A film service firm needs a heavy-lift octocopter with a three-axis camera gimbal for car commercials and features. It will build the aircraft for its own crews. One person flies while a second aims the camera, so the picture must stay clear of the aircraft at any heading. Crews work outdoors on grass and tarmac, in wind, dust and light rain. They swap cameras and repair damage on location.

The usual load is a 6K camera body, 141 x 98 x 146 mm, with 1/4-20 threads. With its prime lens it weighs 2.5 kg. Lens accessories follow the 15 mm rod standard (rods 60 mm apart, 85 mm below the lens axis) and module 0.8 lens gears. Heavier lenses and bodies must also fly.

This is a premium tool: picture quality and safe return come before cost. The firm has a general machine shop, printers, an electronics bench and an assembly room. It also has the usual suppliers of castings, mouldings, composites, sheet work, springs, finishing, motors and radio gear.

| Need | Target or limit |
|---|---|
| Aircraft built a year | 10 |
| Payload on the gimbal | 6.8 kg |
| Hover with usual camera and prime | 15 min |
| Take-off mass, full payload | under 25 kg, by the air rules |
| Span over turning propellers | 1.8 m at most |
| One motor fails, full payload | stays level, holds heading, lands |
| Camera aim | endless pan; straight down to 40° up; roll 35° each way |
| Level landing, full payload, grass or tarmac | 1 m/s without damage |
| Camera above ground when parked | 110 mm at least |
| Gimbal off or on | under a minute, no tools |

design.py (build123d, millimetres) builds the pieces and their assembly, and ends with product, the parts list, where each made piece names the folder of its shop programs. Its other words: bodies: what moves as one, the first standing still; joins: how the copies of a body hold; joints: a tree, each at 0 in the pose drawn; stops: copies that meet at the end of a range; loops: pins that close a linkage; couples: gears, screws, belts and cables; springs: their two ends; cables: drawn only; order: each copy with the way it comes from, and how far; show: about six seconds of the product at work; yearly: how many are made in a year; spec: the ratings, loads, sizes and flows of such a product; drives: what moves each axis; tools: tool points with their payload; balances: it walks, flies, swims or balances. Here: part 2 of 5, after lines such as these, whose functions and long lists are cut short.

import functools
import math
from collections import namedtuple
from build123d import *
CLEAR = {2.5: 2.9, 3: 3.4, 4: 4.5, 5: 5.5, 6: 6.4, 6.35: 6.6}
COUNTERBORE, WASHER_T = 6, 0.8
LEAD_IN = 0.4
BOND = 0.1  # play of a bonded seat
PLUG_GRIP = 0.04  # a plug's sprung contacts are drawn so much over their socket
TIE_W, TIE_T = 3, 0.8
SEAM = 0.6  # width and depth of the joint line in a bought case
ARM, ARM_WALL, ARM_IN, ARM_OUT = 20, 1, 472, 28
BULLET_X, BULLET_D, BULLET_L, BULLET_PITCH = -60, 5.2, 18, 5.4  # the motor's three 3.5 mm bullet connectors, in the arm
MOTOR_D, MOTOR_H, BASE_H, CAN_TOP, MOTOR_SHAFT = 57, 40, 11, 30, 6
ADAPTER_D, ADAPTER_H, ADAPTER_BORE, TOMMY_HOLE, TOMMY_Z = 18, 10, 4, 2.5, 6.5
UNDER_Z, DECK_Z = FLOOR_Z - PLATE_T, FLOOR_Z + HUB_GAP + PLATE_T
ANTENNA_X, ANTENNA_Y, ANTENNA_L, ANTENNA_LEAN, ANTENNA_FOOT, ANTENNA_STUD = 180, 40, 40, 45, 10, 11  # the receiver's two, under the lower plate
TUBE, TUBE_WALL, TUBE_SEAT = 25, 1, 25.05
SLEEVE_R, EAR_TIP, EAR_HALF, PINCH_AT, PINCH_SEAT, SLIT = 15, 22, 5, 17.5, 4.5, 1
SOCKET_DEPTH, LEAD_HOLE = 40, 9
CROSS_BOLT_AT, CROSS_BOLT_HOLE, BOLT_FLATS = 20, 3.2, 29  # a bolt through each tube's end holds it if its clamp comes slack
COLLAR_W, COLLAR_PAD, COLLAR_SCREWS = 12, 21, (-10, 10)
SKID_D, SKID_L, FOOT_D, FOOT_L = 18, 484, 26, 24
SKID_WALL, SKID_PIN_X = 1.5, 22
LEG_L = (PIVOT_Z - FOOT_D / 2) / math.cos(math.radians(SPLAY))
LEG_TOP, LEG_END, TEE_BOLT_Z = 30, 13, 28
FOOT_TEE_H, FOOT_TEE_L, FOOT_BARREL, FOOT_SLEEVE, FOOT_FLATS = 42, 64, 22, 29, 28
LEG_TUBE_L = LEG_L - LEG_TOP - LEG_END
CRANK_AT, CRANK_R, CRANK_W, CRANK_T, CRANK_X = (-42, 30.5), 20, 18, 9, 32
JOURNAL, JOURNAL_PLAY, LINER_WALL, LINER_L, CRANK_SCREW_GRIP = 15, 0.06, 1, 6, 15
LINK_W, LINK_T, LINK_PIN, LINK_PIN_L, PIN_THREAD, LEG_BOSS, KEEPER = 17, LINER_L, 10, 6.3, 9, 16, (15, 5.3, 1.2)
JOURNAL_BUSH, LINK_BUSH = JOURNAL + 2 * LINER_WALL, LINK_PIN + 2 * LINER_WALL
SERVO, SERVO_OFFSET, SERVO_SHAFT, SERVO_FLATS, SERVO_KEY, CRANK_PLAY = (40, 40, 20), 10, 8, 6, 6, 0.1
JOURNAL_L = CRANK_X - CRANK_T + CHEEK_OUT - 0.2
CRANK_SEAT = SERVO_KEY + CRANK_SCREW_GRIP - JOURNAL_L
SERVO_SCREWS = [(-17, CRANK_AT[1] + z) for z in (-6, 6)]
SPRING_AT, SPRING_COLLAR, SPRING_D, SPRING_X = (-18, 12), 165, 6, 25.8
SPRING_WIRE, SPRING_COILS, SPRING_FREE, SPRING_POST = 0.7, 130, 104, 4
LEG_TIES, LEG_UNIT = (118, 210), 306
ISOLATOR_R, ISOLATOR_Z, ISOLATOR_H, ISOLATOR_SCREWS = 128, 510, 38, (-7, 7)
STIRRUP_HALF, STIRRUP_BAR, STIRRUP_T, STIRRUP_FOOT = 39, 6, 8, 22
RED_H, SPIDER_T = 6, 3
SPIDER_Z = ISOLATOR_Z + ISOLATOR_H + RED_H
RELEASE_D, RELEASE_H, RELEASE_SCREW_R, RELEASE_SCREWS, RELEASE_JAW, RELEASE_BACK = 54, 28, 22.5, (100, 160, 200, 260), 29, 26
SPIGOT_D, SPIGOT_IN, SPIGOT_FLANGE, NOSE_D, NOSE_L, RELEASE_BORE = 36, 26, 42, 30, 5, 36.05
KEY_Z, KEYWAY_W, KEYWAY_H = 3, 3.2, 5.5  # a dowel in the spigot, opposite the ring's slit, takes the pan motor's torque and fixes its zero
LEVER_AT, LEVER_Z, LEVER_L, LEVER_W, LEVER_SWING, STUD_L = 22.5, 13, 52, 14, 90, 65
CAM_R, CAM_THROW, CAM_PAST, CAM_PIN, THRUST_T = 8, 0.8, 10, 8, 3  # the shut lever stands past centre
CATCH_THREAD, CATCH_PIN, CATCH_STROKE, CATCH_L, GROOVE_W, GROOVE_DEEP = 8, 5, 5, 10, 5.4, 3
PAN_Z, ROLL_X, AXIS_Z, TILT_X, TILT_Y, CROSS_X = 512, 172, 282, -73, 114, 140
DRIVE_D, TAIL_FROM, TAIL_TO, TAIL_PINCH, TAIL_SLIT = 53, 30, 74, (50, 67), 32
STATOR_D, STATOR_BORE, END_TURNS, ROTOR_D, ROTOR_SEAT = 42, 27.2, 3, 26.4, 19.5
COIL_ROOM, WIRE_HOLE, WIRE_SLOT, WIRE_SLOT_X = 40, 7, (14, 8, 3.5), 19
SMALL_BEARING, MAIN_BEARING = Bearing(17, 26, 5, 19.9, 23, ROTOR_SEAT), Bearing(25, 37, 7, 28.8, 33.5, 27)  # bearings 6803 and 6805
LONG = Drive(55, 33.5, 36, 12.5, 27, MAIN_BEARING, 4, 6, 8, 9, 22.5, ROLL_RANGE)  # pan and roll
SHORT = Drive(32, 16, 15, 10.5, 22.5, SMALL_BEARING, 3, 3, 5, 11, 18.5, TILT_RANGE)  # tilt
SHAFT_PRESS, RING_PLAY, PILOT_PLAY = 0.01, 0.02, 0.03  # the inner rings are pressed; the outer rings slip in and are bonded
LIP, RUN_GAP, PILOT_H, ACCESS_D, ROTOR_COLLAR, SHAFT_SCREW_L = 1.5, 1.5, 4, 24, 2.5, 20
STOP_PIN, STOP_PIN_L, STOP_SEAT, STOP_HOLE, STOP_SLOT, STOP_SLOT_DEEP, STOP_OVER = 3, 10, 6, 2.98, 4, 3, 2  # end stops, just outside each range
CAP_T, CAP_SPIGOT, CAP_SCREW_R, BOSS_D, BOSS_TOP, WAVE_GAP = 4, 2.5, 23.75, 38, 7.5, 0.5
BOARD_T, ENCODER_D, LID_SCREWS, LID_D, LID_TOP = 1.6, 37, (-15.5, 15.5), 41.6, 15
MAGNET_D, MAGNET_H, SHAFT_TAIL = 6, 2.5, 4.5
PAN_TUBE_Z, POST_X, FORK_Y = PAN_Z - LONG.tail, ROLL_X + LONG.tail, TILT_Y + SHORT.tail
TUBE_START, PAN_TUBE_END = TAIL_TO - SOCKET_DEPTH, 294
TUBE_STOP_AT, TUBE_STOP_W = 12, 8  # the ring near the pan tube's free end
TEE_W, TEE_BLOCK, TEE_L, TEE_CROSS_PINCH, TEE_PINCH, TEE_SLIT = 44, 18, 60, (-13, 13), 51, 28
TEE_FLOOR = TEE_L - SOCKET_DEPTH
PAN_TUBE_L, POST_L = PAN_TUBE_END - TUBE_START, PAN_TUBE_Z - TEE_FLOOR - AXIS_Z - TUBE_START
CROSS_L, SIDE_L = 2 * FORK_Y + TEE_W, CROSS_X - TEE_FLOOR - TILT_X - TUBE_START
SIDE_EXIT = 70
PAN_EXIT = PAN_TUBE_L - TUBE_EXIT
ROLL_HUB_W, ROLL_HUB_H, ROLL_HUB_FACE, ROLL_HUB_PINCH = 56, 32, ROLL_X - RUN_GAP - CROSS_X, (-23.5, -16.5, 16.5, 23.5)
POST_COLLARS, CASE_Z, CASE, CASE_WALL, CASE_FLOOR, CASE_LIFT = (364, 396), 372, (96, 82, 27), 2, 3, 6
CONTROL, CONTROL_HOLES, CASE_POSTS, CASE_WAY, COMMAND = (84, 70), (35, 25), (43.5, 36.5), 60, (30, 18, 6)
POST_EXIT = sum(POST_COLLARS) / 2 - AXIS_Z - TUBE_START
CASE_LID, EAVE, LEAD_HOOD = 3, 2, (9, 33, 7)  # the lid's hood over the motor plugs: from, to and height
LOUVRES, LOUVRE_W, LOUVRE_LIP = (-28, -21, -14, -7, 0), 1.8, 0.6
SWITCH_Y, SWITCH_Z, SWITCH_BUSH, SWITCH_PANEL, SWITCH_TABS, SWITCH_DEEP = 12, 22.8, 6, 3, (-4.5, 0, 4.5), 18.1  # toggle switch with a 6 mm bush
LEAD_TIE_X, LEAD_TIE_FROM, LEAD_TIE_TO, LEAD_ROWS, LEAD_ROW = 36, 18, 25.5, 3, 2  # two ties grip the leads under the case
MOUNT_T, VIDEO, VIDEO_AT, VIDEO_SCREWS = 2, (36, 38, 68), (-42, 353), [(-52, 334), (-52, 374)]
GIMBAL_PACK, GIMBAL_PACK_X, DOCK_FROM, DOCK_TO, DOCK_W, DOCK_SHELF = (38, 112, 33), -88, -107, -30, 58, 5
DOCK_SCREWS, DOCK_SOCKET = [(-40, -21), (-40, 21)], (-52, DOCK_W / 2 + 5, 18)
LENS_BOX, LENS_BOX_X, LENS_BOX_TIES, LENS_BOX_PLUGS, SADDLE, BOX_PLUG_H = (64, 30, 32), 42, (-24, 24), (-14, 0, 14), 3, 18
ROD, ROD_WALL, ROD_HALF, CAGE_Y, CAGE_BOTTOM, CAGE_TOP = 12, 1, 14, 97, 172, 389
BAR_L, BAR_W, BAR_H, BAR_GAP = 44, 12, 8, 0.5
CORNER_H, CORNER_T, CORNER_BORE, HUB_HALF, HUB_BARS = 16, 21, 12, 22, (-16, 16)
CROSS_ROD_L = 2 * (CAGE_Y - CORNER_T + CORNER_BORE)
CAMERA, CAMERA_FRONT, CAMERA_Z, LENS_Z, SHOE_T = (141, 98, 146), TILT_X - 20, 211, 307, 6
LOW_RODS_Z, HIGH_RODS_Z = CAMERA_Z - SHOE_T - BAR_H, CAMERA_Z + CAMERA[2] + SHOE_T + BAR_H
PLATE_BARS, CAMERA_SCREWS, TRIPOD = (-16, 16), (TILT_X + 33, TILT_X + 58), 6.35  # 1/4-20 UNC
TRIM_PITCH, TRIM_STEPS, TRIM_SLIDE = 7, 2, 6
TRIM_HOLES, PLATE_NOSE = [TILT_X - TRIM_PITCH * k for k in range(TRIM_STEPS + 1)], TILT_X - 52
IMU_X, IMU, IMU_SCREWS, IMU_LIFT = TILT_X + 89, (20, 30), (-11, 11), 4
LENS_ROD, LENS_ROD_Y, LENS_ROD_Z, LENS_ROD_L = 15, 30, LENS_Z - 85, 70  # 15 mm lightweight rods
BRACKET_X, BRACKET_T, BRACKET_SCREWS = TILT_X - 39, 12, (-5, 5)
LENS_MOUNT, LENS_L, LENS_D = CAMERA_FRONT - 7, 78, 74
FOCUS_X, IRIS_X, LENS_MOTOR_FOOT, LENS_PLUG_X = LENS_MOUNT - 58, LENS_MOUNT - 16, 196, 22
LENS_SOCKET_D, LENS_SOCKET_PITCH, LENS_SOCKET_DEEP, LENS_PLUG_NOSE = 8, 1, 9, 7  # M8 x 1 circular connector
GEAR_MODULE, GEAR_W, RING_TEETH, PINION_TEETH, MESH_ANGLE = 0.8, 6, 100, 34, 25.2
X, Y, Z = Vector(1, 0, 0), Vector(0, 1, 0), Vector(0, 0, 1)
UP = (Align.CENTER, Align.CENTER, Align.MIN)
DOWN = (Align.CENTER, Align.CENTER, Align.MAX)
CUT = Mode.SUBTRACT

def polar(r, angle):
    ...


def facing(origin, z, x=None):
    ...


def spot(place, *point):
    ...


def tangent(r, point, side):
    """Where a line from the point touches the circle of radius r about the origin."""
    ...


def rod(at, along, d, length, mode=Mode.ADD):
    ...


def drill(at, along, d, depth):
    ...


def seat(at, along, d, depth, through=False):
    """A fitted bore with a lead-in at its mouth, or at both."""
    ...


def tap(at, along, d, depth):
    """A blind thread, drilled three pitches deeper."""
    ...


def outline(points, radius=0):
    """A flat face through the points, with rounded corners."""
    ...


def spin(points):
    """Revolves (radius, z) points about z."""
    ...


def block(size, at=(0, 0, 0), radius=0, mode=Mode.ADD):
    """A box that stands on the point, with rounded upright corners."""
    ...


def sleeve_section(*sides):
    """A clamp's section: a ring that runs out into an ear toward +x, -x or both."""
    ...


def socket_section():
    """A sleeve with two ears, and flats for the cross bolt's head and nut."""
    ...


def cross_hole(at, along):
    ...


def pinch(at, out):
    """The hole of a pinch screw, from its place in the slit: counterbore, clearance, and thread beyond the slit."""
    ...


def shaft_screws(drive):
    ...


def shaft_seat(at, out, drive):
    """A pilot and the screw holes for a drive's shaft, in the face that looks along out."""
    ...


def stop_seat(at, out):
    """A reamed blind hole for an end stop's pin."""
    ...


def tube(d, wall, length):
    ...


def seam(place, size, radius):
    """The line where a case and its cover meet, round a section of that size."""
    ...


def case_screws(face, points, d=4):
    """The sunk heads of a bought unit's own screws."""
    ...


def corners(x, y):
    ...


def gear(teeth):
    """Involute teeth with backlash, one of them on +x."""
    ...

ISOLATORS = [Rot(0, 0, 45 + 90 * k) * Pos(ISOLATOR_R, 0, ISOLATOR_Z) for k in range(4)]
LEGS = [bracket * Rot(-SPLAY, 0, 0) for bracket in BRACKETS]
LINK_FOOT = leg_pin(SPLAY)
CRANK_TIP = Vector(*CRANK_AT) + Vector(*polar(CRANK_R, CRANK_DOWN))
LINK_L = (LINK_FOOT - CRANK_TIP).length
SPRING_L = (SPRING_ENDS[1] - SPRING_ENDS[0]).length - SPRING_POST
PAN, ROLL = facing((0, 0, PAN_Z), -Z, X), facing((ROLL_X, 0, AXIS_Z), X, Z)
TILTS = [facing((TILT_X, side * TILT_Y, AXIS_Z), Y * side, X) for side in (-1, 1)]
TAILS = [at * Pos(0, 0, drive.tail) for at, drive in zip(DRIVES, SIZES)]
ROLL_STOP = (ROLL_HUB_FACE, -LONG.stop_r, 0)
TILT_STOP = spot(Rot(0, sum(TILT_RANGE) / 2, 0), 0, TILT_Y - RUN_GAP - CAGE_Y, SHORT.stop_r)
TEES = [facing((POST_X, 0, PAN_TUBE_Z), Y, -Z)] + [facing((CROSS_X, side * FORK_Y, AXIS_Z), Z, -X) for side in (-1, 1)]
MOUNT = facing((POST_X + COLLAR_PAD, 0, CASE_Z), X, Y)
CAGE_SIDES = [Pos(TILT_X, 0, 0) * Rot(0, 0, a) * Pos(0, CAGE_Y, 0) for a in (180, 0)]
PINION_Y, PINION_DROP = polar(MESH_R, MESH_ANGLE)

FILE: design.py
def make_servo_case():
    with BuildPart() as p:
        block((SERVO[1], SERVO[2], SERVO[0]), (SERVO_OFFSET, 0, 0), 3)
        drill((0, 0, 0), Z, SERVO_SHAFT + 0.1, 10)
        for y, z in SERVO_SCREWS:
            drill((y - CRANK_AT[0], z - CRANK_AT[1], 0), Z, 3.2, SERVO[0])
    return p.part


def make_servo_output():
    """Its origin is the end of the shaft."""
    with BuildPart() as p:
        rod((0, 0, 0), -Z, SERVO_SHAFT, SERVO_KEY + 10)
        for side in (-1, 1):
            block((SERVO_SHAFT, 2, SERVO_KEY + 0.2), (0, side * (SERVO_FLATS / 2 + 1), -SERVO_KEY - 0.2), mode=CUT)
        drill((0, 0, 0), -Z, 3, 7)
    return p.part


def make_crank():
    """Arm, pin and journal in one. The journal runs in both cheeks of the bracket, and takes the servo's shaft in its end."""
    with BuildPart() as p:
        with BuildSketch():
            with Locations((CRANK_R / 2, 0)):
                SlotCenterToCenter(CRANK_R, CRANK_W)
        extrude(amount=CRANK_T)
        rod((0, 0, 0), -Z, JOURNAL - JOURNAL_PLAY, JOURNAL_L)
        block((SERVO_SHAFT + 0.6, SERVO_FLATS + CRANK_PLAY, SERVO_KEY), (0, 0, -JOURNAL_L), 1.5, CUT)
        drill((0, 0, CRANK_T), -Z, CLEAR[3], CRANK_T + JOURNAL_L)
        drill((0, 0, CRANK_T), -Z, COUNTERBORE, CRANK_T - CRANK_SEAT)
        rod((CRANK_R, 0, CRANK_T), Z, LINK_PIN - JOURNAL_PLAY, LINK_PIN_L)
        drill((CRANK_R, 0, 0), Z, 5, CRANK_T + LINK_PIN_L)
    return p.part


def make_leg_link():
    with BuildPart() as p:
        with BuildSketch():
            with Locations((LINK_L / 2, 0)):
                SlotCenterToCenter(LINK_L, LINK_W)
        extrude(amount=LINK_T)
        for x in (0, LINK_L):
            drill((x, 0, 0), Z, LINK_BUSH, LINK_T)
    return p.part


def shoulder_screw(d, length, thread, thread_length):
    """Its origin is where the shoulder seats."""
    head, height = {4: (6, 3), 8: (13, 5.5)}[d]
    with BuildPart() as p:
        rod((0, 0, 0), Z, d - 0.04, length)
        rod((0, 0, length), Z, head, height)
        rod((0, 0, 0), -Z, thread, thread_length)
        with BuildSketch(Plane.XY.offset(length + height)):
            RegularPolygon(d / 4, 6, major_radius=False)
        extrude(amount=-d * 0.4, mode=CUT)
    return p.part


def make_leg_spring():
    # A tension spring, hooked over both posts; drawn without its hooks
    return tube(SPRING_D, SPRING_WIRE, SPRING_L)


def make_leg_tube():
    with BuildPart() as p:
        add(tube(TUBE, TUBE_WALL, LEG_TUBE_L))
        drill((-TUBE / 2, 0, TEE_BOLT_Z - LEG_END), X, CLEAR[3], TUBE)
    return p.part


def make_foot_tee():
    r, neck = FOOT_SLEEVE / 2, LEG_END - 1
    touch = tangent(FOOT_BARREL / 2, (r, neck), -1)
    with BuildPart() as p:
        rod((-FOOT_TEE_L / 2, 0, 0), X, FOOT_BARREL, FOOT_TEE_L)
        extrude(Plane.YZ * outline([touch, (r, neck), (-r, neck), (-touch[0], touch[1])]), FOOT_FLATS / 2, both=True)
        with BuildSketch(Plane.XY.offset(neck)):
            Circle(r)
            Rectangle(FOOT_FLATS, 2 * FOOT_SLEEVE, mode=Mode.INTERSECT)
        extrude(amount=FOOT_TEE_H - neck)
        seat((0, 0, FOOT_TEE_H), -Z, TUBE_SEAT, FOOT_TEE_H - LEG_END)
        seat((-FOOT_TEE_L / 2, 0, 0), X, SKID_D + BOND, FOOT_TEE_L, True)
        drill((-r, 0, TEE_BOLT_Z), X, CLEAR[3], FOOT_SLEEVE)
        drill((SKID_PIN_X, -r, 0), Y, STOP_HOLE, FOOT_SLEEVE)
    return p.part


def make_skid():
    with BuildPart() as p:
        add(tube(SKID_D, SKID_WALL, SKID_L))
        drill((-SKID_D, 0, SKID_L / 2 + SKID_PIN_X), X, STOP_PIN + BOND, 2 * SKID_D)
    return p.part


def make_skid_cap():
    r, grip = FOOT_D / 2, SKID_D / 2 - 0.25
    with BuildPart() as p:
        spin([(0, 0), (grip, 0), (grip, 3 - FOOT_L), (r - 2.5, 3 - FOOT_L), (r - 2, -14), (r, -13), (r, -7), (r - 1, -6), (r, -5), (r, 1), (r - 2, 3), (0, 3)])
    return p.part


def make_tube_collar():
    with BuildPart() as p:
        with BuildSketch():
            add(Rot(0, 0, 90) * sleeve_section(1))
            add(outline([(0, -SLEEVE_R), (COLLAR_PAD, -SLEEVE_R), (COLLAR_PAD, SLEEVE_R - 2), (EAR_HALF, EAR_TIP), (0, EAR_TIP)]))
        extrude(amount=COLLAR_W / 2, both=True)
        seat((0, 0, -COLLAR_W / 2), Z, TUBE_SEAT, COLLAR_W, True)
        block((SLIT, EAR_TIP, COLLAR_W), (0, EAR_TIP / 2 + 1, -COLLAR_W / 2), mode=CUT)
        pinch((0, PINCH_AT, 0), X)
        for y in COLLAR_SCREWS:
            tap((COLLAR_PAD, y, 0), -X, 3, 8)
    return p.part


def make_pilot_transmitter():
    with BuildPart() as p:
        block((28, 12, 2), radius=2)
        block((13, 22, 32), (0, 0, 2), 2)
        rod((0, -5, 34), Z, 7, 12)
        rod((0, -5, 46), Z, 5, 26)
        for x in COLLAR_SCREWS:
            drill((x, 0, 0), Z, 3.2, 2)
    return p.part


# Isolator and quick release

def make_stirrup():
    top, inner, outer = UNDER_Z - ISOLATOR_Z, STIRRUP_HALF - STIRRUP_BAR / 2, STIRRUP_HALF + STIRRUP_BAR / 2
    half = [(STIRRUP_FOOT + 2, -STIRRUP_BAR), (outer, outer - STIRRUP_FOOT - 8), (outer, top), (inner, top), (inner, inner - STIRRUP_FOOT), (STIRRUP_FOOT, 0)]
    with BuildPart() as p:
        extrude(outline(half + [(-x, y) for x, y in reversed(half)]), STIRRUP_T / 2, both=True)
        for side in (-1, 1):
            tap((side * STIRRUP_HALF, top, 0), -Y, 3, 8)
        for x in ISOLATOR_SCREWS:
            drill((x, 0, 0), -Y, CLEAR[3], STIRRUP_BAR)
    return p.part


def make_rope_isolator():
    with BuildPart() as p:
        with Locations(*[facing((x, side * 13, ISOLATOR_H / 2), X, Z) for x, side in ((-6, -1), (-2, 1), (2, -1), (6, 1))]):
            Torus(15.5, 1.5)
        block((20, 26, ISOLATOR_H), mode=CUT)
        for z in (0, ISOLATOR_H - 7):
            block((18, 28, 7), (0, 0, z), 1)
        for y in ISOLATOR_SCREWS:
            drill((0, y, 0), Z, 3, ISOLATOR_H)
    return p.part


def make_red_spacer():
    with BuildPart() as p:
        block((14, 28, RED_H), radius=3)
        for y in ISOLATOR_SCREWS:
            drill((0, y, 0), Z, CLEAR[3], RED_H)
    return p.part


def make_spider():
    with BuildPart() as p:
        with BuildSketch() as shape:
            for k in range(4):
                add(Rot(0, 0, 45 + 90 * k) * outline([(0, -22), (ISOLATOR_R + 9, -14), (ISOLATOR_R + 9, 14), (0, 22)]))
            fillet(shape.vertices(), 5)
            with PolarLocations(75, 4, 45):
                SlotCenterToCenter(60, 14, mode=CUT)
            Circle(10, mode=CUT)
            with Locations(*[polar(RELEASE_SCREW_R, a) for a in RELEASE_SCREWS], *[tuple(spot(at, 0, y, 0))[:2] for at in ISOLATORS for y in ISOLATOR_SCREWS]):
                Circle(CLEAR[3] / 2, mode=CUT)
        extrude(amount=SPIDER_T)
    return p.part


def make_release_ring():
    r = RELEASE_D / 2
    with BuildPart() as p:
        with BuildSketch():
            Circle(r)
            add(outline([(0, -r), (RELEASE_JAW, -r), (RELEASE_JAW, r), (0, r)]))
            with Locations((-RELEASE_BACK - r, 0)):
                Rectangle(RELEASE_D, RELEASE_D, mode=CUT)
        extrude(amount=RELEASE_H)
        chamfer(p.edges().filter_by(Axis.Z).group_by(Axis.X)[-1], 1)
        seat((0, 0, 0), Z, RELEASE_BORE, RELEASE_H)
        block((RELEASE_JAW, SLIT, RELEASE_H), (RELEASE_JAW / 2, 0, 0), mode=CUT)
        block((r, KEYWAY_W, KEYWAY_H), (-r / 2, 0, 0), mode=CUT)
        drill((LEVER_AT, r, LEVER_Z), -Y, CLEAR[5], RELEASE_D)
        drill((0, 0, LEVER_Z), -X, CATCH_THREAD, r)
        for angle in RELEASE_SCREWS:
            tap((*polar(RELEASE_SCREW_R, angle), RELEASE_H), -Z, 3, 8.5)
    return p.part


CAM_OFFSET = polar(CAM_THROW, -90 - CAM_PAST)
CAM_PIN_Z = THRUST_T + CAM_R - CAM_OFFSET[1]


def make_release_stud():
    """Stud, thrust washer and cross pin of the cam lever; the stud passes both jaws. Its origin is on the ring's face."""
    with BuildPart() as p:
        rod((0, 0, -STUD_L), Z, 5, STUD_L + CAM_PIN_Z)
        rod((0, 0, 0), Z, 11, THRUST_T)
        rod((0, -LEVER_W / 2, CAM_PIN_Z), Y, CAM_PIN - 0.06, LEVER_W)
    return p.part


def make_release_lever():
    """Shut, its heel lies on the ring; a quarter turn outward frees the clamp."""
    with BuildPart() as p:
        with BuildSketch(Plane.XZ):
            with Locations((CAM_OFFSET[0], CAM_PIN_Z + CAM_OFFSET[1])):
                Circle(CAM_R)
            add(outline([(0, 8), (14, 8), (17, 0), (22, 0), (25, 7), (LEVER_L, 7), (LEVER_L, 11), (0, THRUST_T + 2 * CAM_R - 0.5)], 1.5))
            with Locations((0, CAM_PIN_Z)):
                Circle(CAM_PIN / 2, mode=CUT)
        extrude(amount=LEVER_W / 2, both=True)
        block((2 * CAM_R, 5.4, CAM_PIN_Z + 2.5), (3 - CAM_R, 0, 0), mode=CUT)
    return p.part


def make_catch_body():
    with BuildPart() as p:
        rod((0, 0, -7), Z, CATCH_THREAD, CATCH_L + 7)
        with BuildSketch():
            RegularPolygon(5, 6, major_radius=False)
        extrude(amount=4)
        drill((0, 0, -7), Z, CATCH_PIN + 0.06, CATCH_L + 7)
    return p.part


def make_catch_pin():
    """The spigot's nose pushes it back, and its spring drops it into the groove."""
    r, tip = CATCH_PIN / 2, SPIGOT_D / 2 - GROOVE_DEEP + 0.3 - RELEASE_BACK
    with BuildPart() as p:
        spin([(0, tip), (r - 0.3, tip), (r, tip + 0.3), (r, CATCH_L), (5, CATCH_L), (5, CATCH_L + 5), (9, CATCH_L + 8), (9, CATCH_L + 11), (7, CATCH_L + 13), (0, CATCH_L + 13)])
    return p.part


SPIGOT_SEAT = SPIDER_Z - RELEASE_H - PAN_Z - RUN_GAP


def make_spigot():
    r, flange, top = SPIGOT_D / 2, SPIGOT_FLANGE / 2, SPIGOT_SEAT + SPIGOT_IN
    low, high = (SPIGOT_SEAT + LEVER_Z + side * GROOVE_W / 2 for side in (-1, 1))
    with BuildPart() as p:
        spin([(0, 0), (flange - 1, 0), (flange, 1), (flange, SPIGOT_SEAT), (r, SPIGOT_SEAT), (r, low), (r - GROOVE_DEEP, low), (r - GROOVE_DEEP, high), (r, high),
              (r, top - NOSE_L), (NOSE_D / 2, top), (0, top)])
        drill((0, 0, top), -Z, ACCESS_D, top - PILOT_H - LONG.grip)
        drill((0, 0, SPIGOT_SEAT + KEY_Z), X, STOP_HOLE, r)
        shaft_seat((0, 0, 0), -Z, LONG)
    return p.part


# Gimbal drives

def stop_slot(drive):
    """The arc that the hub's pin runs in."""
    arc = drive.swing[1] - drive.swing[0] + 2 * STOP_OVER
    with BuildSketch() as slot:
        SlotArc(Edge.make_circle(drive.stop_r, start_angle=90 - arc / 2, end_angle=90 + arc / 2), STOP_SLOT)
    return slot.sketch


def drive_housing(drive):
    r, height, middle, front, knee = DRIVE_D / 2, drive.height, drive.tail, drive.front, (TAIL_FROM, EAR_TIP)
    touch = tangent(r, knee, 1)
    with BuildPart() as p:
        with BuildSketch():
            Circle(r)
            add(outline([(touch[0], -touch[1]), (knee[0], -knee[1]), knee, touch]))
        extrude(amount=height)
        extrude(facing((TAIL_FROM, 0, middle), X, Y) * socket_section(), TAIL_TO - TAIL_FROM, dir=X)
        drill((0, 0, 0), Z, front.lip_hole, height)
        seat((0, 0, LIP + front.width), -Z, front.outer + RING_PLAY, front.width)
        drill((0, 0, LIP + front.width), Z, COIL_ROOM, height)
        seat((0, 0, height), -Z, STATOR_D, height - drive.stator_z)
        extrude(stop_slot(drive), STOP_SLOT_DEEP, dir=Z, mode=CUT)
        block((*WIRE_SLOT[:2], height), (WIRE_SLOT_X, 0, middle - WIRE_SLOT[1] / 2), WIRE_SLOT[2], CUT)  # way for the phase wires
        seat((TAIL_TO, 0, middle), -X, TUBE_SEAT, SOCKET_DEPTH)
        drill((TUBE_START, 0, middle), -X, WIRE_HOLE, 12)
        cross_hole((TUBE_START + CROSS_BOLT_AT, 0, middle), Z)
        block((TAIL_SLIT, 2 * EAR_TIP, SLIT), (TAIL_TO - TAIL_SLIT / 2, 0, middle - SLIT / 2), mode=CUT)
        for x in TAIL_PINCH:
            for side in (-1, 1):
                pinch((x, side * PINCH_AT, middle), Z)
        for k in range(4):
            tap((*polar(CAP_SCREW_R, 45 + 90 * k), height), -Z, 2.5, 7)
    return p.part


def make_long_housing():
    return drive_housing(LONG)


def make_short_housing():
    return drive_housing(SHORT)


def drive_shaft(drive):
    r, rear, s = (drive.front.bore + SHAFT_PRESS) / 2, (SMALL_BEARING.bore + SHAFT_PRESS) / 2, ROTOR_SEAT / 2
    nose, shoulder, back, tail = -RUN_GAP - PILOT_H, LIP + drive.front.width, drive.height - CAP_SPIGOT, drive.height + SHAFT_TAIL
    with BuildPart() as p:
        spin([(0, nose), (r - LEAD_IN, nose), (r, nose + LEAD_IN), (r, shoulder), (s, shoulder + 1), (s, back - LEAD_IN), (s - LEAD_IN, back), (rear, back),
              (rear, tail - LEAD_IN), (rear - LEAD_IN, tail), (0, tail)])
        rod((0, 0, shoulder), Z, drive.front.shoulder, drive.stator_z - shoulder)
        rod((0, 0, drive.stator_z), -Z, drive.collar, ROTOR_COLLAR)
        drill((0, 0, tail), -Z, MAGNET_D + BOND, MAGNET_H)
        for x, y in shaft_screws(drive):
            tap((x, y, nose), Z, drive.screw, SHAFT_SCREW_L - drive.grip + 1.5)
    return p.part


def make_long_shaft():
    return drive_shaft(LONG)


def make_short_shaft():
    return drive_shaft(SHORT)


def stator(stack):
    r, bore = STATOR_D / 2 - 0.02, STATOR_BORE / 2
    with BuildPart() as p:
        spin([(bore, 0), (r, 0), (r, stack), (bore, stack)])
        with Locations((0, 0, -END_TURNS)), PolarLocations(16.8, 12):
            Box(4.4, 6.4, stack + 2 * END_TURNS, align=UP)
    return p.part


def rotor(stack):
    return tube(ROTOR_D, (ROTOR_D - ROTOR_SEAT - 0.05) / 2, stack)


def inner_ring(bearing):
    return tube(bearing.ring, (bearing.ring - bearing.bore) / 2, bearing.width)


def outer_ring(bearing):
    return tube(bearing.outer, (bearing.outer - bearing.ring - 0.1) / 2, bearing.width)


def make_dowel(length):
    """ISO 2338."""
    with BuildPart() as p:
        Cylinder(STOP_PIN / 2, length, align=UP)
        chamfer(p.edges().filter_by(GeomType.CIRCLE), 0.3)
    return p.part


def make_wire_bush():
    r = WIRE_HOLE / 2
    with BuildPart() as p:
        spin([(r - 0.8, 1.2), (r + 1.5, 1.2), (r + 1.5, 0), (r + 0.15, 0), (r + 0.15, -7.5), (r - 0.8, -7.5)])
    return p.part


def make_drive_cap():
    r, s, lip = DRIVE_D / 2, STATOR_D / 2 - 0.015, SMALL_BEARING.lip_hole / 2
    with BuildPart() as p:
        spin([(lip, -CAP_SPIGOT), (s - LEAD_IN, -CAP_SPIGOT), (s, LEAD_IN - CAP_SPIGOT), (s, 0), (r, 0), (r, CAP_T - LEAD_IN), (r - LEAD_IN, CAP_T),
              (BOSS_D / 2, CAP_T), (BOSS_D / 2, BOSS_TOP), (lip, BOSS_TOP)])
        seat((0, 0, -CAP_SPIGOT), Z, SMALL_BEARING.outer + RING_PLAY, SMALL_BEARING.width + WAVE_GAP)
        for k in range(4):
            drill((*polar(CAP_SCREW_R, 45 + 90 * k), 0), Z, CLEAR[2.5], CAP_T)
        for y in LID_SCREWS:
            tap((0, y, BOSS_TOP), -Z, 2.5, 5.5)
    return p.part


def make_encoder_board():
    with BuildPart() as p:
        Cylinder(ENCODER_D / 2, BOARD_T, align=UP)
        for y in LID_SCREWS:
            drill((0, y, 0), Z, 2.7, BOARD_T)
    return p.part


def make_encoder_lid():
    r, inside, board = LID_D / 2, BOSS_D / 2 + 0.2, BOSS_TOP + BOARD_T
    with BuildPart() as p:
        spin([(0, LID_TOP), (r - 1.5, LID_TOP), (r, LID_TOP - 1.5), (r, CAP_T + 0.5), (inside, CAP_T + 0.5), (inside, LID_TOP - 1.6), (0, LID_TOP - 1.6)])
        for y in LID_SCREWS:
            block((6, 7, LID_TOP - board - 1.6), (0, y + math.copysign(0.7, y), board), 1)
            drill((0, y, board), Z, CLEAR[2.5], LID_TOP)
        block((6, 9, LID_TOP - 1.6), (r - 1, 0, 0), mode=CUT)
        with BuildSketch(Plane.XY.offset(LID_TOP)):  # the ring round its middle, broken at the screws
            Circle(12)
            Circle(10.6, mode=CUT)
            Rectangle(3, LID_D, mode=CUT)
        extrude(amount=-0.4, mode=CUT)
    return p.part


# Gimbal frame

def frame_tube(length, exit=None, housing=None, tee=False):
    """A tube with a hole for the motor's wires, and those of the cross bolts in a drive's housing and in a tee."""
    with BuildPart() as p:
        add(tube(TUBE, TUBE_WALL, length))
        if exit:
            drill((0, 0, exit), X, LEAD_HOLE, TUBE / 2)
        if housing:
            cross_hole((0, 0, CROSS_BOLT_AT), housing)
        if tee:
            cross_hole((0, 0, length - CROSS_BOLT_AT), X)
    return p.part


def make_pan_tube():
    with BuildPart() as p:
        add(frame_tube(PAN_TUBE_L, PAN_EXIT, X))
        cross_hole((0, 0, PAN_TUBE_L - TUBE_STOP_AT), Y)
    return p.part


def make_tube_stop():
    """A ring bolted across the pan tube's free end, so that a slack tee can't slide off."""
    with BuildPart() as p:
        with BuildSketch():
            Circle(SLEEVE_R)
            Rectangle(2 * SLEEVE_R, BOLT_FLATS, mode=Mode.INTERSECT)
        extrude(amount=TUBE_STOP_W / 2, both=True)
        seat((0, 0, -TUBE_STOP_W / 2), Z, TUBE_SEAT, TUBE_STOP_W, True)
        cross_hole((0, 0, 0), Y)
    return p.part


def make_post_tube():
    return frame_tube(POST_L, POST_EXIT, Y, True)


def make_cross_tube():
    return frame_tube(CROSS_L)


def make_side_tube():
    return frame_tube(SIDE_L, SIDE_EXIT, Y, True)


def make_tube_grommet():
    """Drawn as it lies in the tube's curved wall."""
    with BuildPart() as p:
        add(Pos(0, 0, -10) * tube(TUBE + 2.4, TUBE_WALL + 2.4, 20))
        rod((0, 0, 0), X, LEAD_HOLE + 3, TUBE, Mode.INTERSECT)
        add(Pos(0, 0, -10) * frame_tube(20, 10), mode=CUT)
        drill((0, 0, 0), X, LEAD_HOLE - 2.6, TUBE)
    return p.part


def make_tube_plug():
    r, grip = TUBE / 2, TUBE / 2 - TUBE_WALL + 0.25
    with BuildPart() as p:
        spin([(0, 3), (r - 1, 3), (r + 0.5, 1.5), (r + 0.5, 0), (grip, 0), (grip, -6), (grip - 0.6, -7), (r - 2.5, -7), (r - 2.5, 0), (0, 0)])
    return p.part


def make_tube_cap():
    r, grip = TUBE / 2 + 1.2, TUBE / 2 - 0.2
    with BuildPart() as p:
        spin([(0, 0), (grip, 0), (grip, -6.5), (r - 0.4, -6.5), (r, -6), (r, 0), (r - 2, 2), (0, 2)])
    return p.part


def make_tube_tee():
    with BuildPart() as p:
        with BuildSketch(Plane.XZ):
            add(sleeve_section(-1))
            add(outline([(0, -SLEEVE_R), (TEE_BLOCK, -SLEEVE_R), (TEE_BLOCK, SLEEVE_R), (0, SLEEVE_R)]))
        extrude(amount=TEE_W / 2, both=True)
        seat((0, -TEE_W / 2, 0), Y, TUBE_SEAT, TEE_W, True)
        extrude(facing((TEE_BLOCK, 0, 0), X, Y) * socket_section(), TEE_L - TEE_BLOCK, dir=X)
        seat((TEE_L, 0, 0), -X, TUBE_SEAT, SOCKET_DEPTH)
        cross_hole((TEE_FLOOR + CROSS_BOLT_AT, 0, 0), Z)
        block((EAR_TIP, TEE_W, SLIT), (-EAR_TIP / 2 - 1, 0, -SLIT / 2), mode=CUT)
        block((TEE_SLIT, TEE_W, SLIT), (TEE_L - TEE_SLIT / 2, 0, -SLIT / 2), mode=CUT)
        for y in TEE_CROSS_PINCH:
            pinch((-PINCH_AT, y, 0), Z)
            pinch((TEE_PINCH, math.copysign(PINCH_AT, y), 0), Z)
    return p.part


def make_roll_hub():
    half = [(-EAR_TIP, ACCESS_D / 2 + 1), (-8, ROLL_HUB_H / 2), (ROLL_HUB_FACE, ROLL_HUB_H / 2)]
    with BuildPart() as p:
        with BuildSketch(Plane.XZ):
            add(outline(half + [(x, -z) for x, z in reversed(half)]))
        extrude(amount=ROLL_HUB_W / 2, both=True)
        seat((0, -ROLL_HUB_W / 2, 0), Y, TUBE_SEAT, ROLL_HUB_W, True)
        shaft_seat((ROLL_HUB_FACE, 0, 0), X, LONG)
        stop_seat(ROLL_STOP, X)
        drill((-EAR_TIP, 0, 0), X, ACCESS_D, EAR_TIP + ROLL_HUB_FACE - PILOT_H - LONG.grip)
        block((EAR_TIP, ROLL_HUB_W, SLIT), (-EAR_TIP / 2 - 1, 0, -SLIT / 2), mode=CUT)
        for y in ROLL_HUB_PINCH:
            pinch((-PINCH_AT, y, 0), Z)
    return p.part


MOUNT_SCREWS = [(y, z - CASE_Z) for z in POST_COLLARS for y in COLLAR_SCREWS]
VIDEO_HOLES = [(y - VIDEO_AT[0], z - VIDEO_AT[1] + VIDEO[2] / 2) for y, z in VIDEO_SCREWS]
CASE_CORNERS, CONTROL_SCREWS = corners(*CASE_POSTS), corners(*CONTROL_HOLES)


def make_mount_plate():
    with BuildPart() as p:
        extrude(outline([(-61, -48), (16, -48), (30, -20), (30, 34), (-24, 34), (-61, 14)], 5), MOUNT_T)
        for x, y in MOUNT_SCREWS + [(y, z - CASE_Z) for y, z in VIDEO_SCREWS]:
            drill((x, y, 0), Z, CLEAR[3], MOUNT_T)
        block((50, 22, MOUNT_T), (-15, -29, 0), 5, CUT)
    return p.part

def make_controller_case():
    """It stands with +y up. Its roof is closed and overhangs the lid, and every lead comes in from below."""
    width, height, depth = CASE
    with BuildPart() as p:
        block(CASE, radius=5)
        block((width - 2 * CASE_WALL, height - 2 * CASE_WALL, depth), (0, 0, CASE_FLOOR), 3, CUT)
        for x, y in CASE_CORNERS:
            rod((x, y, 0), Z, 7, depth)
            drill((x, y, depth), -Z, 2.3, 10)
        for x, y in CONTROL_SCREWS:
            rod((x, y, 0), Z, 6.5, CASE_FLOOR + CASE_LIFT)
            drill((x, y, 0), Z, 2.3, CASE_FLOOR + CASE_LIFT)
        for x, y in MOUNT_SCREWS:
            drill((x, y, 0), Z, CLEAR[3], CASE_FLOOR)
        block((width - 10, EAVE, depth + CASE_LID + EAVE), (0, (height + EAVE) / 2, 0))
        block((CASE_WAY, 6, depth), (0, 1 - height / 2, CASE_FLOOR + CASE_LIFT), mode=CUT)  # cable way
        for side in (-1, 1):  # slots for the ties
            for z in (LEAD_TIE_FROM - 1.5, LEAD_TIE_TO):
                block((TIE_W + 0.6, 6, 1.5), (side * LEAD_TIE_X, 1 - height / 2, z), mode=CUT)
        block((SWITCH_PANEL, 16, depth), ((width - SWITCH_PANEL) / 2, SWITCH_Y, 0))  # the switch drops into a notch, and the lid keeps it from turning
        with BuildSketch(Plane.YZ.offset(width / 2)):
            SlotCenterPoint((SWITCH_Y, depth), (SWITCH_Y, SWITCH_Z), SWITCH_BUSH + 0.2)
        extrude(amount=-SWITCH_PANEL, mode=CUT)
    return p.part


def make_controller_lid():
    """Its louvres slope down and outward, so that they shed rain."""
    low, high, rise = LEAD_HOOD
    foot, top, outer = low - 1.4 * CASE_WALL, rise + CASE_WALL, high + CASE_WALL
    with BuildPart() as p:
        block((CASE[0], CASE[1] - 0.6, CASE_LID), radius=5)
        chamfer(p.faces().sort_by(Axis.Z)[-1].edges(), 1)
        extrude(Plane.YZ * outline([(foot, 0), (outer, 0), (outer, top), (foot + top, top)]), CASE_WAY / 2 + CASE_WALL, both=True)
        extrude(Plane.YZ * outline([(low, 0), (high, 0), (high, rise), (low + rise, rise)]), CASE_WAY / 2, both=True, mode=CUT)
        run = CASE_LID - LOUVRE_LIP
        louvre = outline([(-LOUVRE_LIP, 0), (LOUVRE_W, 0), (LOUVRE_W - run, run), (LOUVRE_W - run, CASE_LID), (-CASE_LID, CASE_LID), (-LOUVRE_LIP, LOUVRE_LIP)])
        for y in LOUVRES:
            extrude(Pos(0, y, 0) * (Plane.YZ * louvre), CASE_WAY / 2, both=True, mode=CUT)
        for x, y in CASE_CORNERS:
            drill((x, y, 0), Z, 3.2, CASE_LID)
    return p.part


def make_motor_switch():
    """Its origin is on the wall's outside, under its nut."""
    with BuildPart() as p:
        block((13, 8, 10), (0, 0, -SWITCH_PANEL - 10))
        rod((0, 0, -SWITCH_PANEL), Z, SWITCH_BUSH, SWITCH_PANEL + 5)
        with BuildSketch():
            RegularPolygon(4, 6, major_radius=False)
        extrude(amount=1.6)
        rod((0, 0, 4), Vector(0.2, 0, 1), 3, 10.7)
        for x in SWITCH_TABS:
            block((1, 0.8, 6), (x, 0, -SWITCH_DEEP))
    return p.part


def make_lead_tie():
    """Round a bar of the case's lower wall and the leads under it. Its origin is on the wall's inside."""
    long, wide = CASE_WALL + LEAD_ROWS * LEAD_ROW, LEAD_TIE_TO - LEAD_TIE_FROM
    with BuildPart() as p:
        with BuildSketch(Plane.YZ):
            with Locations((-long / 2, wide / 2)):
                RectangleRounded(long + 2 * TIE_T, wide + 2 * TIE_T, TIE_T)
                Rectangle(long, wide, mode=CUT)
        extrude(amount=TIE_W / 2, both=True)
        block((4, 4, 4), (0, -long - 2.2, -1))
    return p.part


def make_controller_board():
    with BuildPart() as p:
        block((*CONTROL, BOARD_T))
        chamfer(p.edges().filter_by(Axis.Z), 5)
        for x, y in CONTROL_SCREWS:
            drill((x, y, 0), Z, 3.2, BOARD_T)
    return p.part


def make_video_transmitter():
    with BuildPart() as p:
        block(VIDEO, (-VIDEO[0] / 2, 0, 0), 2)
        chamfer(p.faces().sort_by(Axis.Z)[-1].edges(), 1)
        drill((-7, -8, 0), Z, 6.35, 6)
        block((8, 14, 4), (-28, -4, 0), 1, CUT)
        seam(facing((3 - VIDEO[0], 0, VIDEO[2] / 2), X, Y), VIDEO[1:], 1)
        case_screws(facing((-VIDEO[0], 0, VIDEO[2] / 2), -X, Y), corners(VIDEO[1] / 2 - 5, VIDEO[2] / 2 - 5))
        case_screws(facing((-VIDEO[0] / 2 + 2, -VIDEO[1] / 2, VIDEO[2] / 2), -Y, X), corners(VIDEO[0] / 2 - 7, VIDEO[2] / 2 - 5), 3)
        for y, z in VIDEO_HOLES:
            drill((0, y, z), -X, 3, 7)
    return p.part


def make_rod_antenna():
    with BuildPart() as p:
        rod((0, 0, 0), Z, 6.35, 5)
        rod((0, 0, 0), -Z, 8, 22)
        with Locations((0, 0, -22)):
            Sphere(4.6)
        rod((0, 0, -22), Vector(0.6, 0, -0.8), 7, 96)
    return p.part


def make_supply_plug():
    with BuildPart() as p:
        block((8 + PLUG_GRIP, 14 + PLUG_GRIP, 4), radius=1)
        block((10, 16, 14), (0, 0, -14), 2)
    return p.part


def make_dock_socket():
    with BuildPart() as p:
        block((10, 16, 16), radius=1)
        block((8, 14, 4), radius=1, mode=CUT)
    return p.part


def make_dock_plate():
    with BuildPart() as p:
        with BuildSketch():
            Circle(30)
            add(outline([(0, -DOCK_W / 2), (0, DOCK_W / 2), (DOCK_FROM + 16, DOCK_W / 2), (DOCK_FROM + 16, -DOCK_W / 2)], 5))
            Circle(LID_D / 2 + 0.2, mode=CUT)
            with PolarLocations(CAP_SCREW_R, 4, 45):
                Circle(CLEAR[2.5] / 2, mode=CUT)
            with Locations(*DOCK_SCREWS):
                Circle(1.6, mode=CUT)
            with Locations((-62, 0)):
                RectangleRounded(42, 30, 6, mode=CUT)
        extrude(amount=MOUNT_T)
    return p.part


def make_pack_dock():
    back = GIMBAL_PACK_X + GIMBAL_PACK[0] / 2
    with BuildPart() as p:
        block((DOCK_TO - DOCK_FROM, DOCK_W, DOCK_SHELF), ((DOCK_TO + DOCK_FROM) / 2, 0, 0), 4)
        with BuildSketch(Plane.XZ):
            add(outline([(back, 0), (DOCK_TO - 4, 0), (DOCK_TO - 4, 28), (back + 12, 38), (back, 38)]))
        extrude(amount=DOCK_W / 2, both=True)
        block((40, 30, 38), (back + 25, 0, DOCK_SHELF + 8), 4, CUT)
        for x, y in DOCK_SCREWS:
            drill((x, y, 0), Z, 2.3, 10)
    return p.part


def make_gimbal_pack():
    """Its sleeve stands a little proud of both end caps."""
    width, length, height = GIMBAL_PACK
    with BuildPart() as p:
        with BuildSketch(Plane.XZ):
            with Locations((0, height / 2)):
                RectangleRounded(width, height, 3)
        extrude(amount=length / 2, both=True)
        with BuildSketch(Plane.XZ.offset(length / 2), Plane.XZ.offset(-length / 2)):
            with Locations((0, height / 2)):
                RectangleRounded(width - 6, height - 6, 3)
        extrude(amount=1, both=True, mode=CUT)
    return p.part


def make_balance_lead():
    """The pack's flat charging lead with its plug. Its origin is on the pack's end cap."""
    with BuildPart() as p:
        extrude(outline([(-0.8, 0), (0.8, 0), (0.8, 8), (-20, 8), (-20, 6.4), (-0.8, 6.4)], 0.5), 5, both=True)
        block((8, 4, 13), (-23.5, 7.2, -6.5), 0.5)
    return p.part


def lens_box_section(grow=0):
    """The lens controller and the tube that it sits on, seen along the tube."""
    half, foot = LENS_BOX[1] / 2 + grow, TUBE / 2 - SADDLE
    touch = tangent(TUBE / 2 + grow, (half, foot - grow / 4), -1)
    with BuildSketch() as section:
        Circle(TUBE / 2 + grow)
        side = [touch, (half, foot - grow / 4), (half, foot + LENS_BOX[2] + grow)]
        add(outline(side + [(-x, y) for x, y in reversed(side)]))
    return section.sketch


def make_lens_controller():
    """Its origin is on the axis of the tube that its saddle lies on; the three plugs are drawn as part of it."""
    foot = TUBE / 2 - SADDLE
    with BuildPart() as p:
        block(LENS_BOX, (0, 0, foot), 3)
        drill((-LENS_BOX[0] / 2, 0, 0), X, TUBE, LENS_BOX[0])
        seam(Pos(0, 0, foot + LENS_BOX[2] - 3), LENS_BOX[:2], 2.5)
        case_screws(Pos(0, 0, foot + LENS_BOX[2]), corners(LENS_BOX[0] / 2 - 4, LENS_BOX[1] / 2 - 4), 3)
        for x in LENS_BOX_PLUGS:
            rod((x, 0, foot + LENS_BOX[2]), Z, 9, 3)
            rod((x, 0, foot + LENS_BOX[2]), Z, 7, BOX_PLUG_H)
    return p.part


def make_lens_box_tie():
    with BuildPart() as p:
        extrude(Plane.YZ * (lens_box_section(TIE_T) - lens_box_section()), TIE_W / 2, both=True)
    return p.part


# Camera cage

def troughs(at, along, length):
    """Seats for a pair of cage rods."""
    for x in (-ROD_HALF, ROD_HALF):
        drill(Vector(at) + X * x, along, ROD, length)


def make_clamp_bar():
    """It lies on a pair of rods that run along z, and is drawn toward them by one screw."""
    half = BAR_L / 2
    with BuildPart() as p:
        extrude(outline([(-half, BAR_GAP), (half, BAR_GAP), (half, BAR_H - 3), (half - 3, BAR_H), (3 - half, BAR_H), (-half, BAR_H - 3)]), BAR_W / 2, both=True)
        troughs((0, 0, -BAR_W / 2), Z, BAR_W)
        drill((0, 0, 0), Y, CLEAR[4], BAR_H)
    return p.part


def make_cage_corner():
    half = BAR_L / 2
    with BuildPart() as p:
        extrude(outline([(-half, -CORNER_T), (half, -CORNER_T), (half, -BAR_GAP), (-half, -BAR_GAP)], 1), CORNER_H / 2, both=True)
        troughs((0, 0, -CORNER_H / 2), Z, CORNER_H)
        for x in (-ROD_HALF, ROD_HALF):
            seat((x, -CORNER_T, 0), Y, ROD + BOND, CORNER_BORE)
        drill((0, 0, 0), -Y, 4, CORNER_T)
        drill((0, -CORNER_T, 0), Y, CLEAR[4], CORNER_T / 2)
    return p.part


def make_tilt_hub():
    half, face = BAR_L / 2, TILT_Y - RUN_GAP - CAGE_Y
    with BuildPart() as p:
        extrude(outline([(-half, BAR_GAP), (half, BAR_GAP), (half, 7), (half - 8, face), (8 - half, face), (-half, 7)]), HUB_HALF, both=True)
        troughs((0, 0, -HUB_HALF), Z, 2 * HUB_HALF)
        shaft_seat((0, face, 0), Y, SHORT)
        stop_seat(TILT_STOP, Y)
        for z in HUB_BARS:
            drill((0, 0, z), Y, 4, face)
    return p.part


def make_cage_post():
    return tube(ROD, ROD_WALL, CAGE_TOP - CAGE_BOTTOM)


def make_cage_rod():
    return tube(ROD, ROD_WALL, CROSS_ROD_L)


def trim_slot(first, last):
    """A slot for the camera's screws at these places; its ends stop the camera's slide."""
    with BuildSketch() as slot:
        SlotCenterPoint(((first + last) / 2, 0), (last + TRIM_SLIDE, 0), CLEAR[TRIPOD])
    return slot.sketch


def make_camera_plate():
    half = [(PLATE_NOSE, 22), (BRACKET_X - 2, 22), (BRACKET_X + BRACKET_T, 30), (TILT_X + 20, 30), (IMU_X + 10, 17)]
    with BuildPart() as p:
        with BuildSketch():
            add(outline(half + [(x, -y) for x, y in reversed(half)], 4))
            add(trim_slot(*CAMERA_SCREWS), mode=CUT)
            with Locations((TILT_X - 6, 0)):
                RectangleRounded(32, 18, 5, mode=CUT)
        extrude(amount=SHOE_T)
        for x in TRIM_HOLES:
            for y in PLATE_BARS:
                drill((x, y, 0), Z, 4, SHOE_T)
        for y in BRACKET_SCREWS:
            drill((BRACKET_X + BRACKET_T / 2, y, 0), Z, CLEAR[3], SHOE_T)
        for y in IMU_SCREWS:
            drill((IMU_X, y, 0), Z, 2.5, SHOE_T)
    return p.part


def make_top_plate():
    half = [(PLATE_NOSE, 12), (TILT_X - 20, 18), (CAMERA_SCREWS[0] + TRIM_SLIDE + 10, 18)]
    with BuildPart() as p:
        with BuildSketch():
            add(outline(half + [(x, -y) for x, y in reversed(half)], 4))
            add(trim_slot(CAMERA_SCREWS[0], CAMERA_SCREWS[0]), mode=CUT)
        extrude(amount=SHOE_T)
        for x in TRIM_HOLES:
            drill((x, 0, 0), Z, 4, SHOE_T)
    return p.part


def make_camera_screw():
    with BuildPart() as p:
        rod((0, 0, 0), -Z, TRIPOD, 12.7)
        spin([(0, 0), (5.6, 0), (5.6, 1.2), (3.5, 3.4), (0, 3.4)])
        with BuildSketch(Plane.XY.offset(3.4)):
            RegularPolygon(2, 6, major_radius=False)
        extrude(amount=-2.2, mode=CUT)
    return p.part


def make_sensor_board():
    with BuildPart() as p:
        block((*IMU, BOARD_T), radius=2)
        for y in IMU_SCREWS:
            drill((0, y, 0), Z, 2.7, BOARD_T)
    return p.part


def make_rod_bracket():
    high = LENS_ROD_Z - CAMERA_Z
    with BuildPart() as p:
        with BuildSketch():
            with Locations((0, high)):
                SlotCenterToCenter(2 * LENS_ROD_Y, 2 * high)
        extrude(amount=BRACKET_T)
        for x in (-LENS_ROD_Y, LENS_ROD_Y):
            seat((x, high, 0), Z, LENS_ROD + BOND, BRACKET_T, True)
        for x in BRACKET_SCREWS:
            tap((x, 0, BRACKET_T / 2), Y, 3, 8)
    return p.part


def make_lens_rod():
    return tube(LENS_ROD, ROD_WALL, LENS_ROD_L)


def make_camera():
    length, width, height = CAMERA
    axis = LENS_Z - CAMERA_Z
    with BuildPart() as p:
        block(CAMERA, (CAMERA_FRONT + length / 2, 0, 0))
        chamfer(p.edges().filter_by(Axis.X) + p.faces().sort_by(Axis.X)[0].edges(), 7)
        rod((CAMERA_FRONT, 0, axis), -X, 84, CAMERA_FRONT - LENS_MOUNT)
        drill((LENS_MOUNT, 0, axis), X, 54, 8)  # PL mount
        for side in (-1, 1):
            with BuildSketch(Plane.XZ.offset(side * width / 2)):
                with Locations((CAMERA_FRONT + 83, 92)):
                    RectangleRounded(62, 76, 6)
                with Locations((CAMERA_FRONT + 17, 56)):
                    Circle(6)
                with Locations((CAMERA_FRONT + 19, 112)):
                    Circle(11)
                    Circle(8.5, mode=CUT)
                    Circle(6)
            extrude(amount=side * 4)
            with Locations(*[(CAMERA_FRONT + x, side * width / 2, height / 2) for x in (36, 123)]):
                Box(1.5, 2, height, mode=CUT)
            case_screws(facing((CAMERA_FRONT, side * width / 2, 0), -Y, X), [(x, z) for x in (14, 28, 44, 114, 132) for z in (13, height - 13)])
        with BuildSketch(Plane.XY.offset(height)):
            with Locations((CAMERA_FRONT + 76, 14 - width / 2)):
                SlotCenterToCenter(14, 9)
                SlotCenterToCenter(14, 7, mode=CUT)
        extrude(amount=-1, mode=CUT)
        with Locations((CAMERA_FRONT + 107, 0, height)), GridLocations(5, 0, 7, 1):
            Box(2.5, 60, 3, align=DOWN, mode=CUT)
        with Locations((CAMERA_FRONT, 0, 34)), GridLocations(0, 7, 1, 9):
            Box(4, 3, 18, mode=CUT)
        for x in CAMERA_SCREWS:
            drill((x, 0, 0), Z, TRIPOD, 9)
        drill((CAMERA_SCREWS[0], 0, height), -Z, TRIPOD, 9)
    return p.part


def make_lens_barrel():
    r, focus, iris = LENS_D / 2, LENS_MOUNT - FOCUS_X, LENS_MOUNT - IRIS_X
    with BuildPart() as p:
        spin([(0, -7), (27, -7), (27, 0), (r - 2, 0), (r, 2), (r, iris - 6), (r - 3, iris - 6), (r - 3, iris + 6), (r + 1, iris + 6), (r + 1, 30), (r, 31), (r, 36),
              (r + 1, 37), (r + 1, focus - 14), (r - 3, focus - 14), (r - 3, focus + 6), (r - 1, focus + 6), (r - 1, 68), (r, 69), (r, LENS_L), (r - 3, LENS_L),
              (r - 4, LENS_L - 4), (0, LENS_L - 4)])
        for z in (26, 40, 71, 74.5):
            add(Pos(0, 0, z) * tube(LENS_D + 4, 2.6, 1), mode=CUT)
    return p.part


def make_lens_glass():
    with BuildPart() as p:
        spin([(0, 0), (LENS_D / 2 - 4.2, 0), (LENS_D / 2 - 4.2, 1), (20, 2.2), (0, 2.8)])
    return p.part


def lens_ring(behind):
    with BuildPart() as p:
        extrude(gear(RING_TEETH), GEAR_W / 2, both=True)
        rod((0, 0, -behind + 0.1), Z, LENS_D + 2, behind + 5.8)
        drill((0, 0, -behind), Z, LENS_D - 5.9, behind + 6)
    return p.part


LENS_SOCKET = (LENS_PLUG_X, -PINION_Y - 1, LENS_MOTOR_FOOT)


def make_lens_motor():
    """Its origin is the middle of the pinion's plane, on the floor below the lens."""
    top, start = LENS_Z - PINION_DROP, GEAR_W / 2 + 1
    with BuildPart() as p:
        with BuildSketch(Plane.YZ.offset(start)):
            with Locations((-PINION_Y, top)):
                Circle(11.5)
            add(outline([(-PINION_Y - 11.5, top), (-PINION_Y - 11.5, LENS_MOTOR_FOOT), (-PINION_Y + 9.5, LENS_MOTOR_FOOT), (-PINION_Y + 9.5, top)]))
        extrude(amount=28)
        chamfer([edge for face in p.faces().filter_by(Axis.X) for edge in face.edges()], 2)
        with Locations((start + 8, -PINION_Y - 11.5, LENS_MOTOR_FOOT)):
            Box(SEAM, 2 * SEAM, top + 4 - LENS_MOTOR_FOOT, align=UP, mode=CUT)
        case_screws(facing((start + 18, -PINION_Y - 11.5, 0), -Y, X), [(x, z) for x in (-4.5, 4.5) for z in (LENS_MOTOR_FOOT + 6, top - 4)], 3)
        with BuildSketch(Plane.YZ.offset(start)):
            with Locations((-LENS_ROD_Y - 6, LENS_ROD_Z)):
                SlotCenterToCenter(12, 23)
        extrude(amount=14)
        drill((start, -LENS_ROD_Y, LENS_ROD_Z), X, LENS_ROD, 28)
        drill((start, -PINION_Y, top), X, 6.1, 10)
        rod((start + 7, -LENS_ROD_Y, LENS_ROD_Z - 11), -Z, 9, 9)
        drill(LENS_SOCKET, Z, LENS_SOCKET_D, LENS_SOCKET_DEEP)
    return p.part


def make_lens_plug():
    """The angled plug under a lens motor; its lead leaves toward -y."""
    with BuildPart() as p:
        rod((0, 0, 0), Z, LENS_SOCKET_D, LENS_PLUG_NOSE)
        rod((0, 0, 0), -Z, 10, 6)
        block((9, 9, 8), (0, 0, -13), 1)
        rod((0, 0, -9), -Y, 6, 16)
    return p.part


def make_lens_pinion():
    with BuildPart() as p:
        extrude(gear(PINION_TEETH), GEAR_W / 2, both=True)
        rod((0, 0, -GEAR_W / 2 - 1), Z, 12, 1)
        rod((0, 0, 0), Z, 6, GEAR_W / 2 + 10.9)
    return p.part


# Standard parts

def socket_screw(d, length, head, height, key, button=False):
    r, tip = d / 2, 0.12 * d
    crown = [(head / 2, 0.15 * height), (0.42 * head, 0.6 * height), (0.22 * head + 0.3, height)] if button else [(head / 2, 0.9 * height), (0.45 * head, height)]
    with BuildPart() as p:
        spin([(0, -length), (r - tip, -length), (r, tip - length), (r, 0), (head / 2, 0), *crown, (0, height)])
        with BuildSketch(Plane.XY.offset(height)):
            RegularPolygon(key / 2, 6, major_radius=False)
        extrude(amount=-0.55 * height, mode=CUT)
    return p.part


def cap_screw(d, length):
    """ISO 4762."""
    return socket_screw(d, length, {2.5: 4.5, 3: 5.5, 4: 7}[d], d, {2.5: 2, 3: 2.5, 4: 3}[d])


def button_screw(d, length):
    """ISO 7380."""
    return socket_screw(d, length, 1.9 * d, 0.55 * d, {3: 2, 4: 2.5, 5: 3}[d], True)


def set_screw(d, length):
    """ISO 4026."""
    with BuildPart() as p:
        spin([(0, -length), (0.38 * d, -length), (d / 2, 0.12 * d - length), (d / 2, 0), (0, 0)])
        with BuildSketch():
            RegularPolygon(d / 4, 6, major_radius=False)
        extrude(amount=-d / 2, mode=CUT)
    return p.part


def tapping_screw(length):
    with BuildPart() as p:
        spin([(0, -length), (0.3, -length), (1.45, 2.3 - length), (1.45, 0), (2.75, 0), (2.75, 1.4), (1.8, 2.4), (0, 2.4)])
        with Locations((0, 0, 2.4)), PolarLocations(0, 2, 0, 180):
            Box(2.8, 0.6, 1.2, align=DOWN, mode=CUT)
    return p.part


def make_magnet():
    with BuildPart() as p:
        Cylinder(MAGNET_D / 2, MAGNET_H, align=UP)
        chamfer(p.edges().filter_by(GeomType.CIRCLE), 0.15)
    return p.part


def washer(d, bore, thickness):
    return tube(d, (d - bore) / 2, thickness)


def lock_nut(d):
    """ISO 10511."""
    flats, body, height = {3: (5.5, 2.4, 4), 5: (8, 4.7, 6.2), 6: (10, 5.2, 7)}[d]
    with BuildPart() as p:
        with BuildSketch():
            RegularPolygon(flats / 2, 6, major_radius=False)
        extrude(amount=body)
        rod((0, 0, 0), Z, 0.9 * flats, height)
        drill((0, 0, 0), Z, d, height)
    return p.part


# Where the copies stand

def each(frames, *places):
    return [frame * place for frame in frames for place in places]


def head(at, out):
    """A screw's place: the middle of its bearing face, and the way its head looks."""
    return facing(at, out)


def pinch_head(at, out):
    return head(Vector(at) + out * PINCH_SEAT, out)


def on_bracket(x, point, toward):
    return facing((-x, point.X, point.Y), -X, (0, toward.X - point.X, toward.Y - point.Y))


FLIP = Rot(180, 0, 0)
CRANK = on_bracket(CRANK_X - CRANK_T, Vector(*CRANK_AT), CRANK_TIP)
LINK = on_bracket(CRANK_X + (LINK_PIN_L - LINK_T) / 2, CRANK_TIP, LINK_FOOT)
BULLET_Z = ARM_WALL - ARM + BULLET_D / 2
PROP_Z = MOTOR_H + ADAPTER_H
FEET = each(LEGS, Pos(0, 0, -LEG_L))
COLLARS = each(LEGS, Pos(0, 0, -SPRING_COLLAR)) + [LEGS[0] * Pos(0, 0, -LEG_UNIT) * Rot(0, 0, 180)] + [Pos(POST_X, 0, z) for z in POST_COLLARS]
RELEASE = Pos(0, 0, SPIDER_Z - RELEASE_H)
LEVER, CATCH = RELEASE * facing((LEVER_AT, -RELEASE_D / 2, LEVER_Z), -Y, -X), RELEASE * facing((-RELEASE_BACK, 0, LEVER_Z), -X, Z)
SHAFTS = [PAN, ROLL, TILTS[0] * Rot(0, 0, 90), TILTS[1] * Rot(0, 0, -90)]
ROLL_HUB = Pos(CROSS_X, 0, AXIS_Z)
CASE_AT = MOUNT * Pos(0, 0, MOUNT_T)
ANTENNAS = [Pos(side * ANTENNA_X, ANTENNA_Y, UNDER_Z) * Rot(0, 0, 90 + 90 * side) for side in (-1, 1)]
VIDEO_BASE = Pos(POST_X + COLLAR_PAD, VIDEO_AT[0], VIDEO_AT[1] - VIDEO[2] / 2)
DOCK = Pos(0, 0, PAN_Z - LONG.height - CAP_T)
CORNERS = each(CAGE_SIDES, Pos(0, 0, LOW_RODS_Z), Pos(0, 0, HIGH_RODS_Z))
HUB_CLAMPS = each(CAGE_SIDES, *[Pos(0, 0, AXIS_Z + z) * Rot(0, 0, 180) for z in HUB_BARS])
PLATE_CLAMPS = [Pos(TILT_X, y, LOW_RODS_Z) * Rot(-90, 0, 0) for y in PLATE_BARS] + [Pos(TILT_X, 0, HIGH_RODS_Z) * Rot(90, 0, 0)]
IMU_AT = Pos(IMU_X, 0, CAMERA_Z - SHOE_T - IMU_LIFT) * FLIP
LENS = facing((LENS_MOUNT, 0, LENS_Z), -X, Y)
RINGS = [facing((x, 0, LENS_Z), -X, (0, side * PINION_Y, -PINION_DROP)) * Rot(0, 0, 180 / RING_TEETH) for x, side in ((FOCUS_X, -1), (IRIS_X, 1))]
DOCK_PLUG = DOCK * Pos(*DOCK_SOCKET) * Rot(0, 0, 90)
TUBES = {"Pan tube": [facing((TUBE_START, 0, PAN_TUBE_Z), X, -Z)], "Post tube": [facing((POST_X, 0, AXIS_Z + TUBE_START), Z, Y)],
         "Side tube": [facing((TILT_X + TUBE_START, side * FORK_Y, AXIS_Z), X, -Z) for side in (-1, 1)]}
TUBE_STOP = facing((PAN_TUBE_END - TUBE_STOP_AT, 0, PAN_TUBE_Z), X, -Z)
BOLTED = each(TAILS, Pos(TUBE_START + CROSS_BOLT_AT, 0, 0)) + each(TEES, Pos(TEE_FLOOR + CROSS_BOLT_AT, 0, 0)) + [TUBE_STOP * facing((0, 0, 0), Y)]
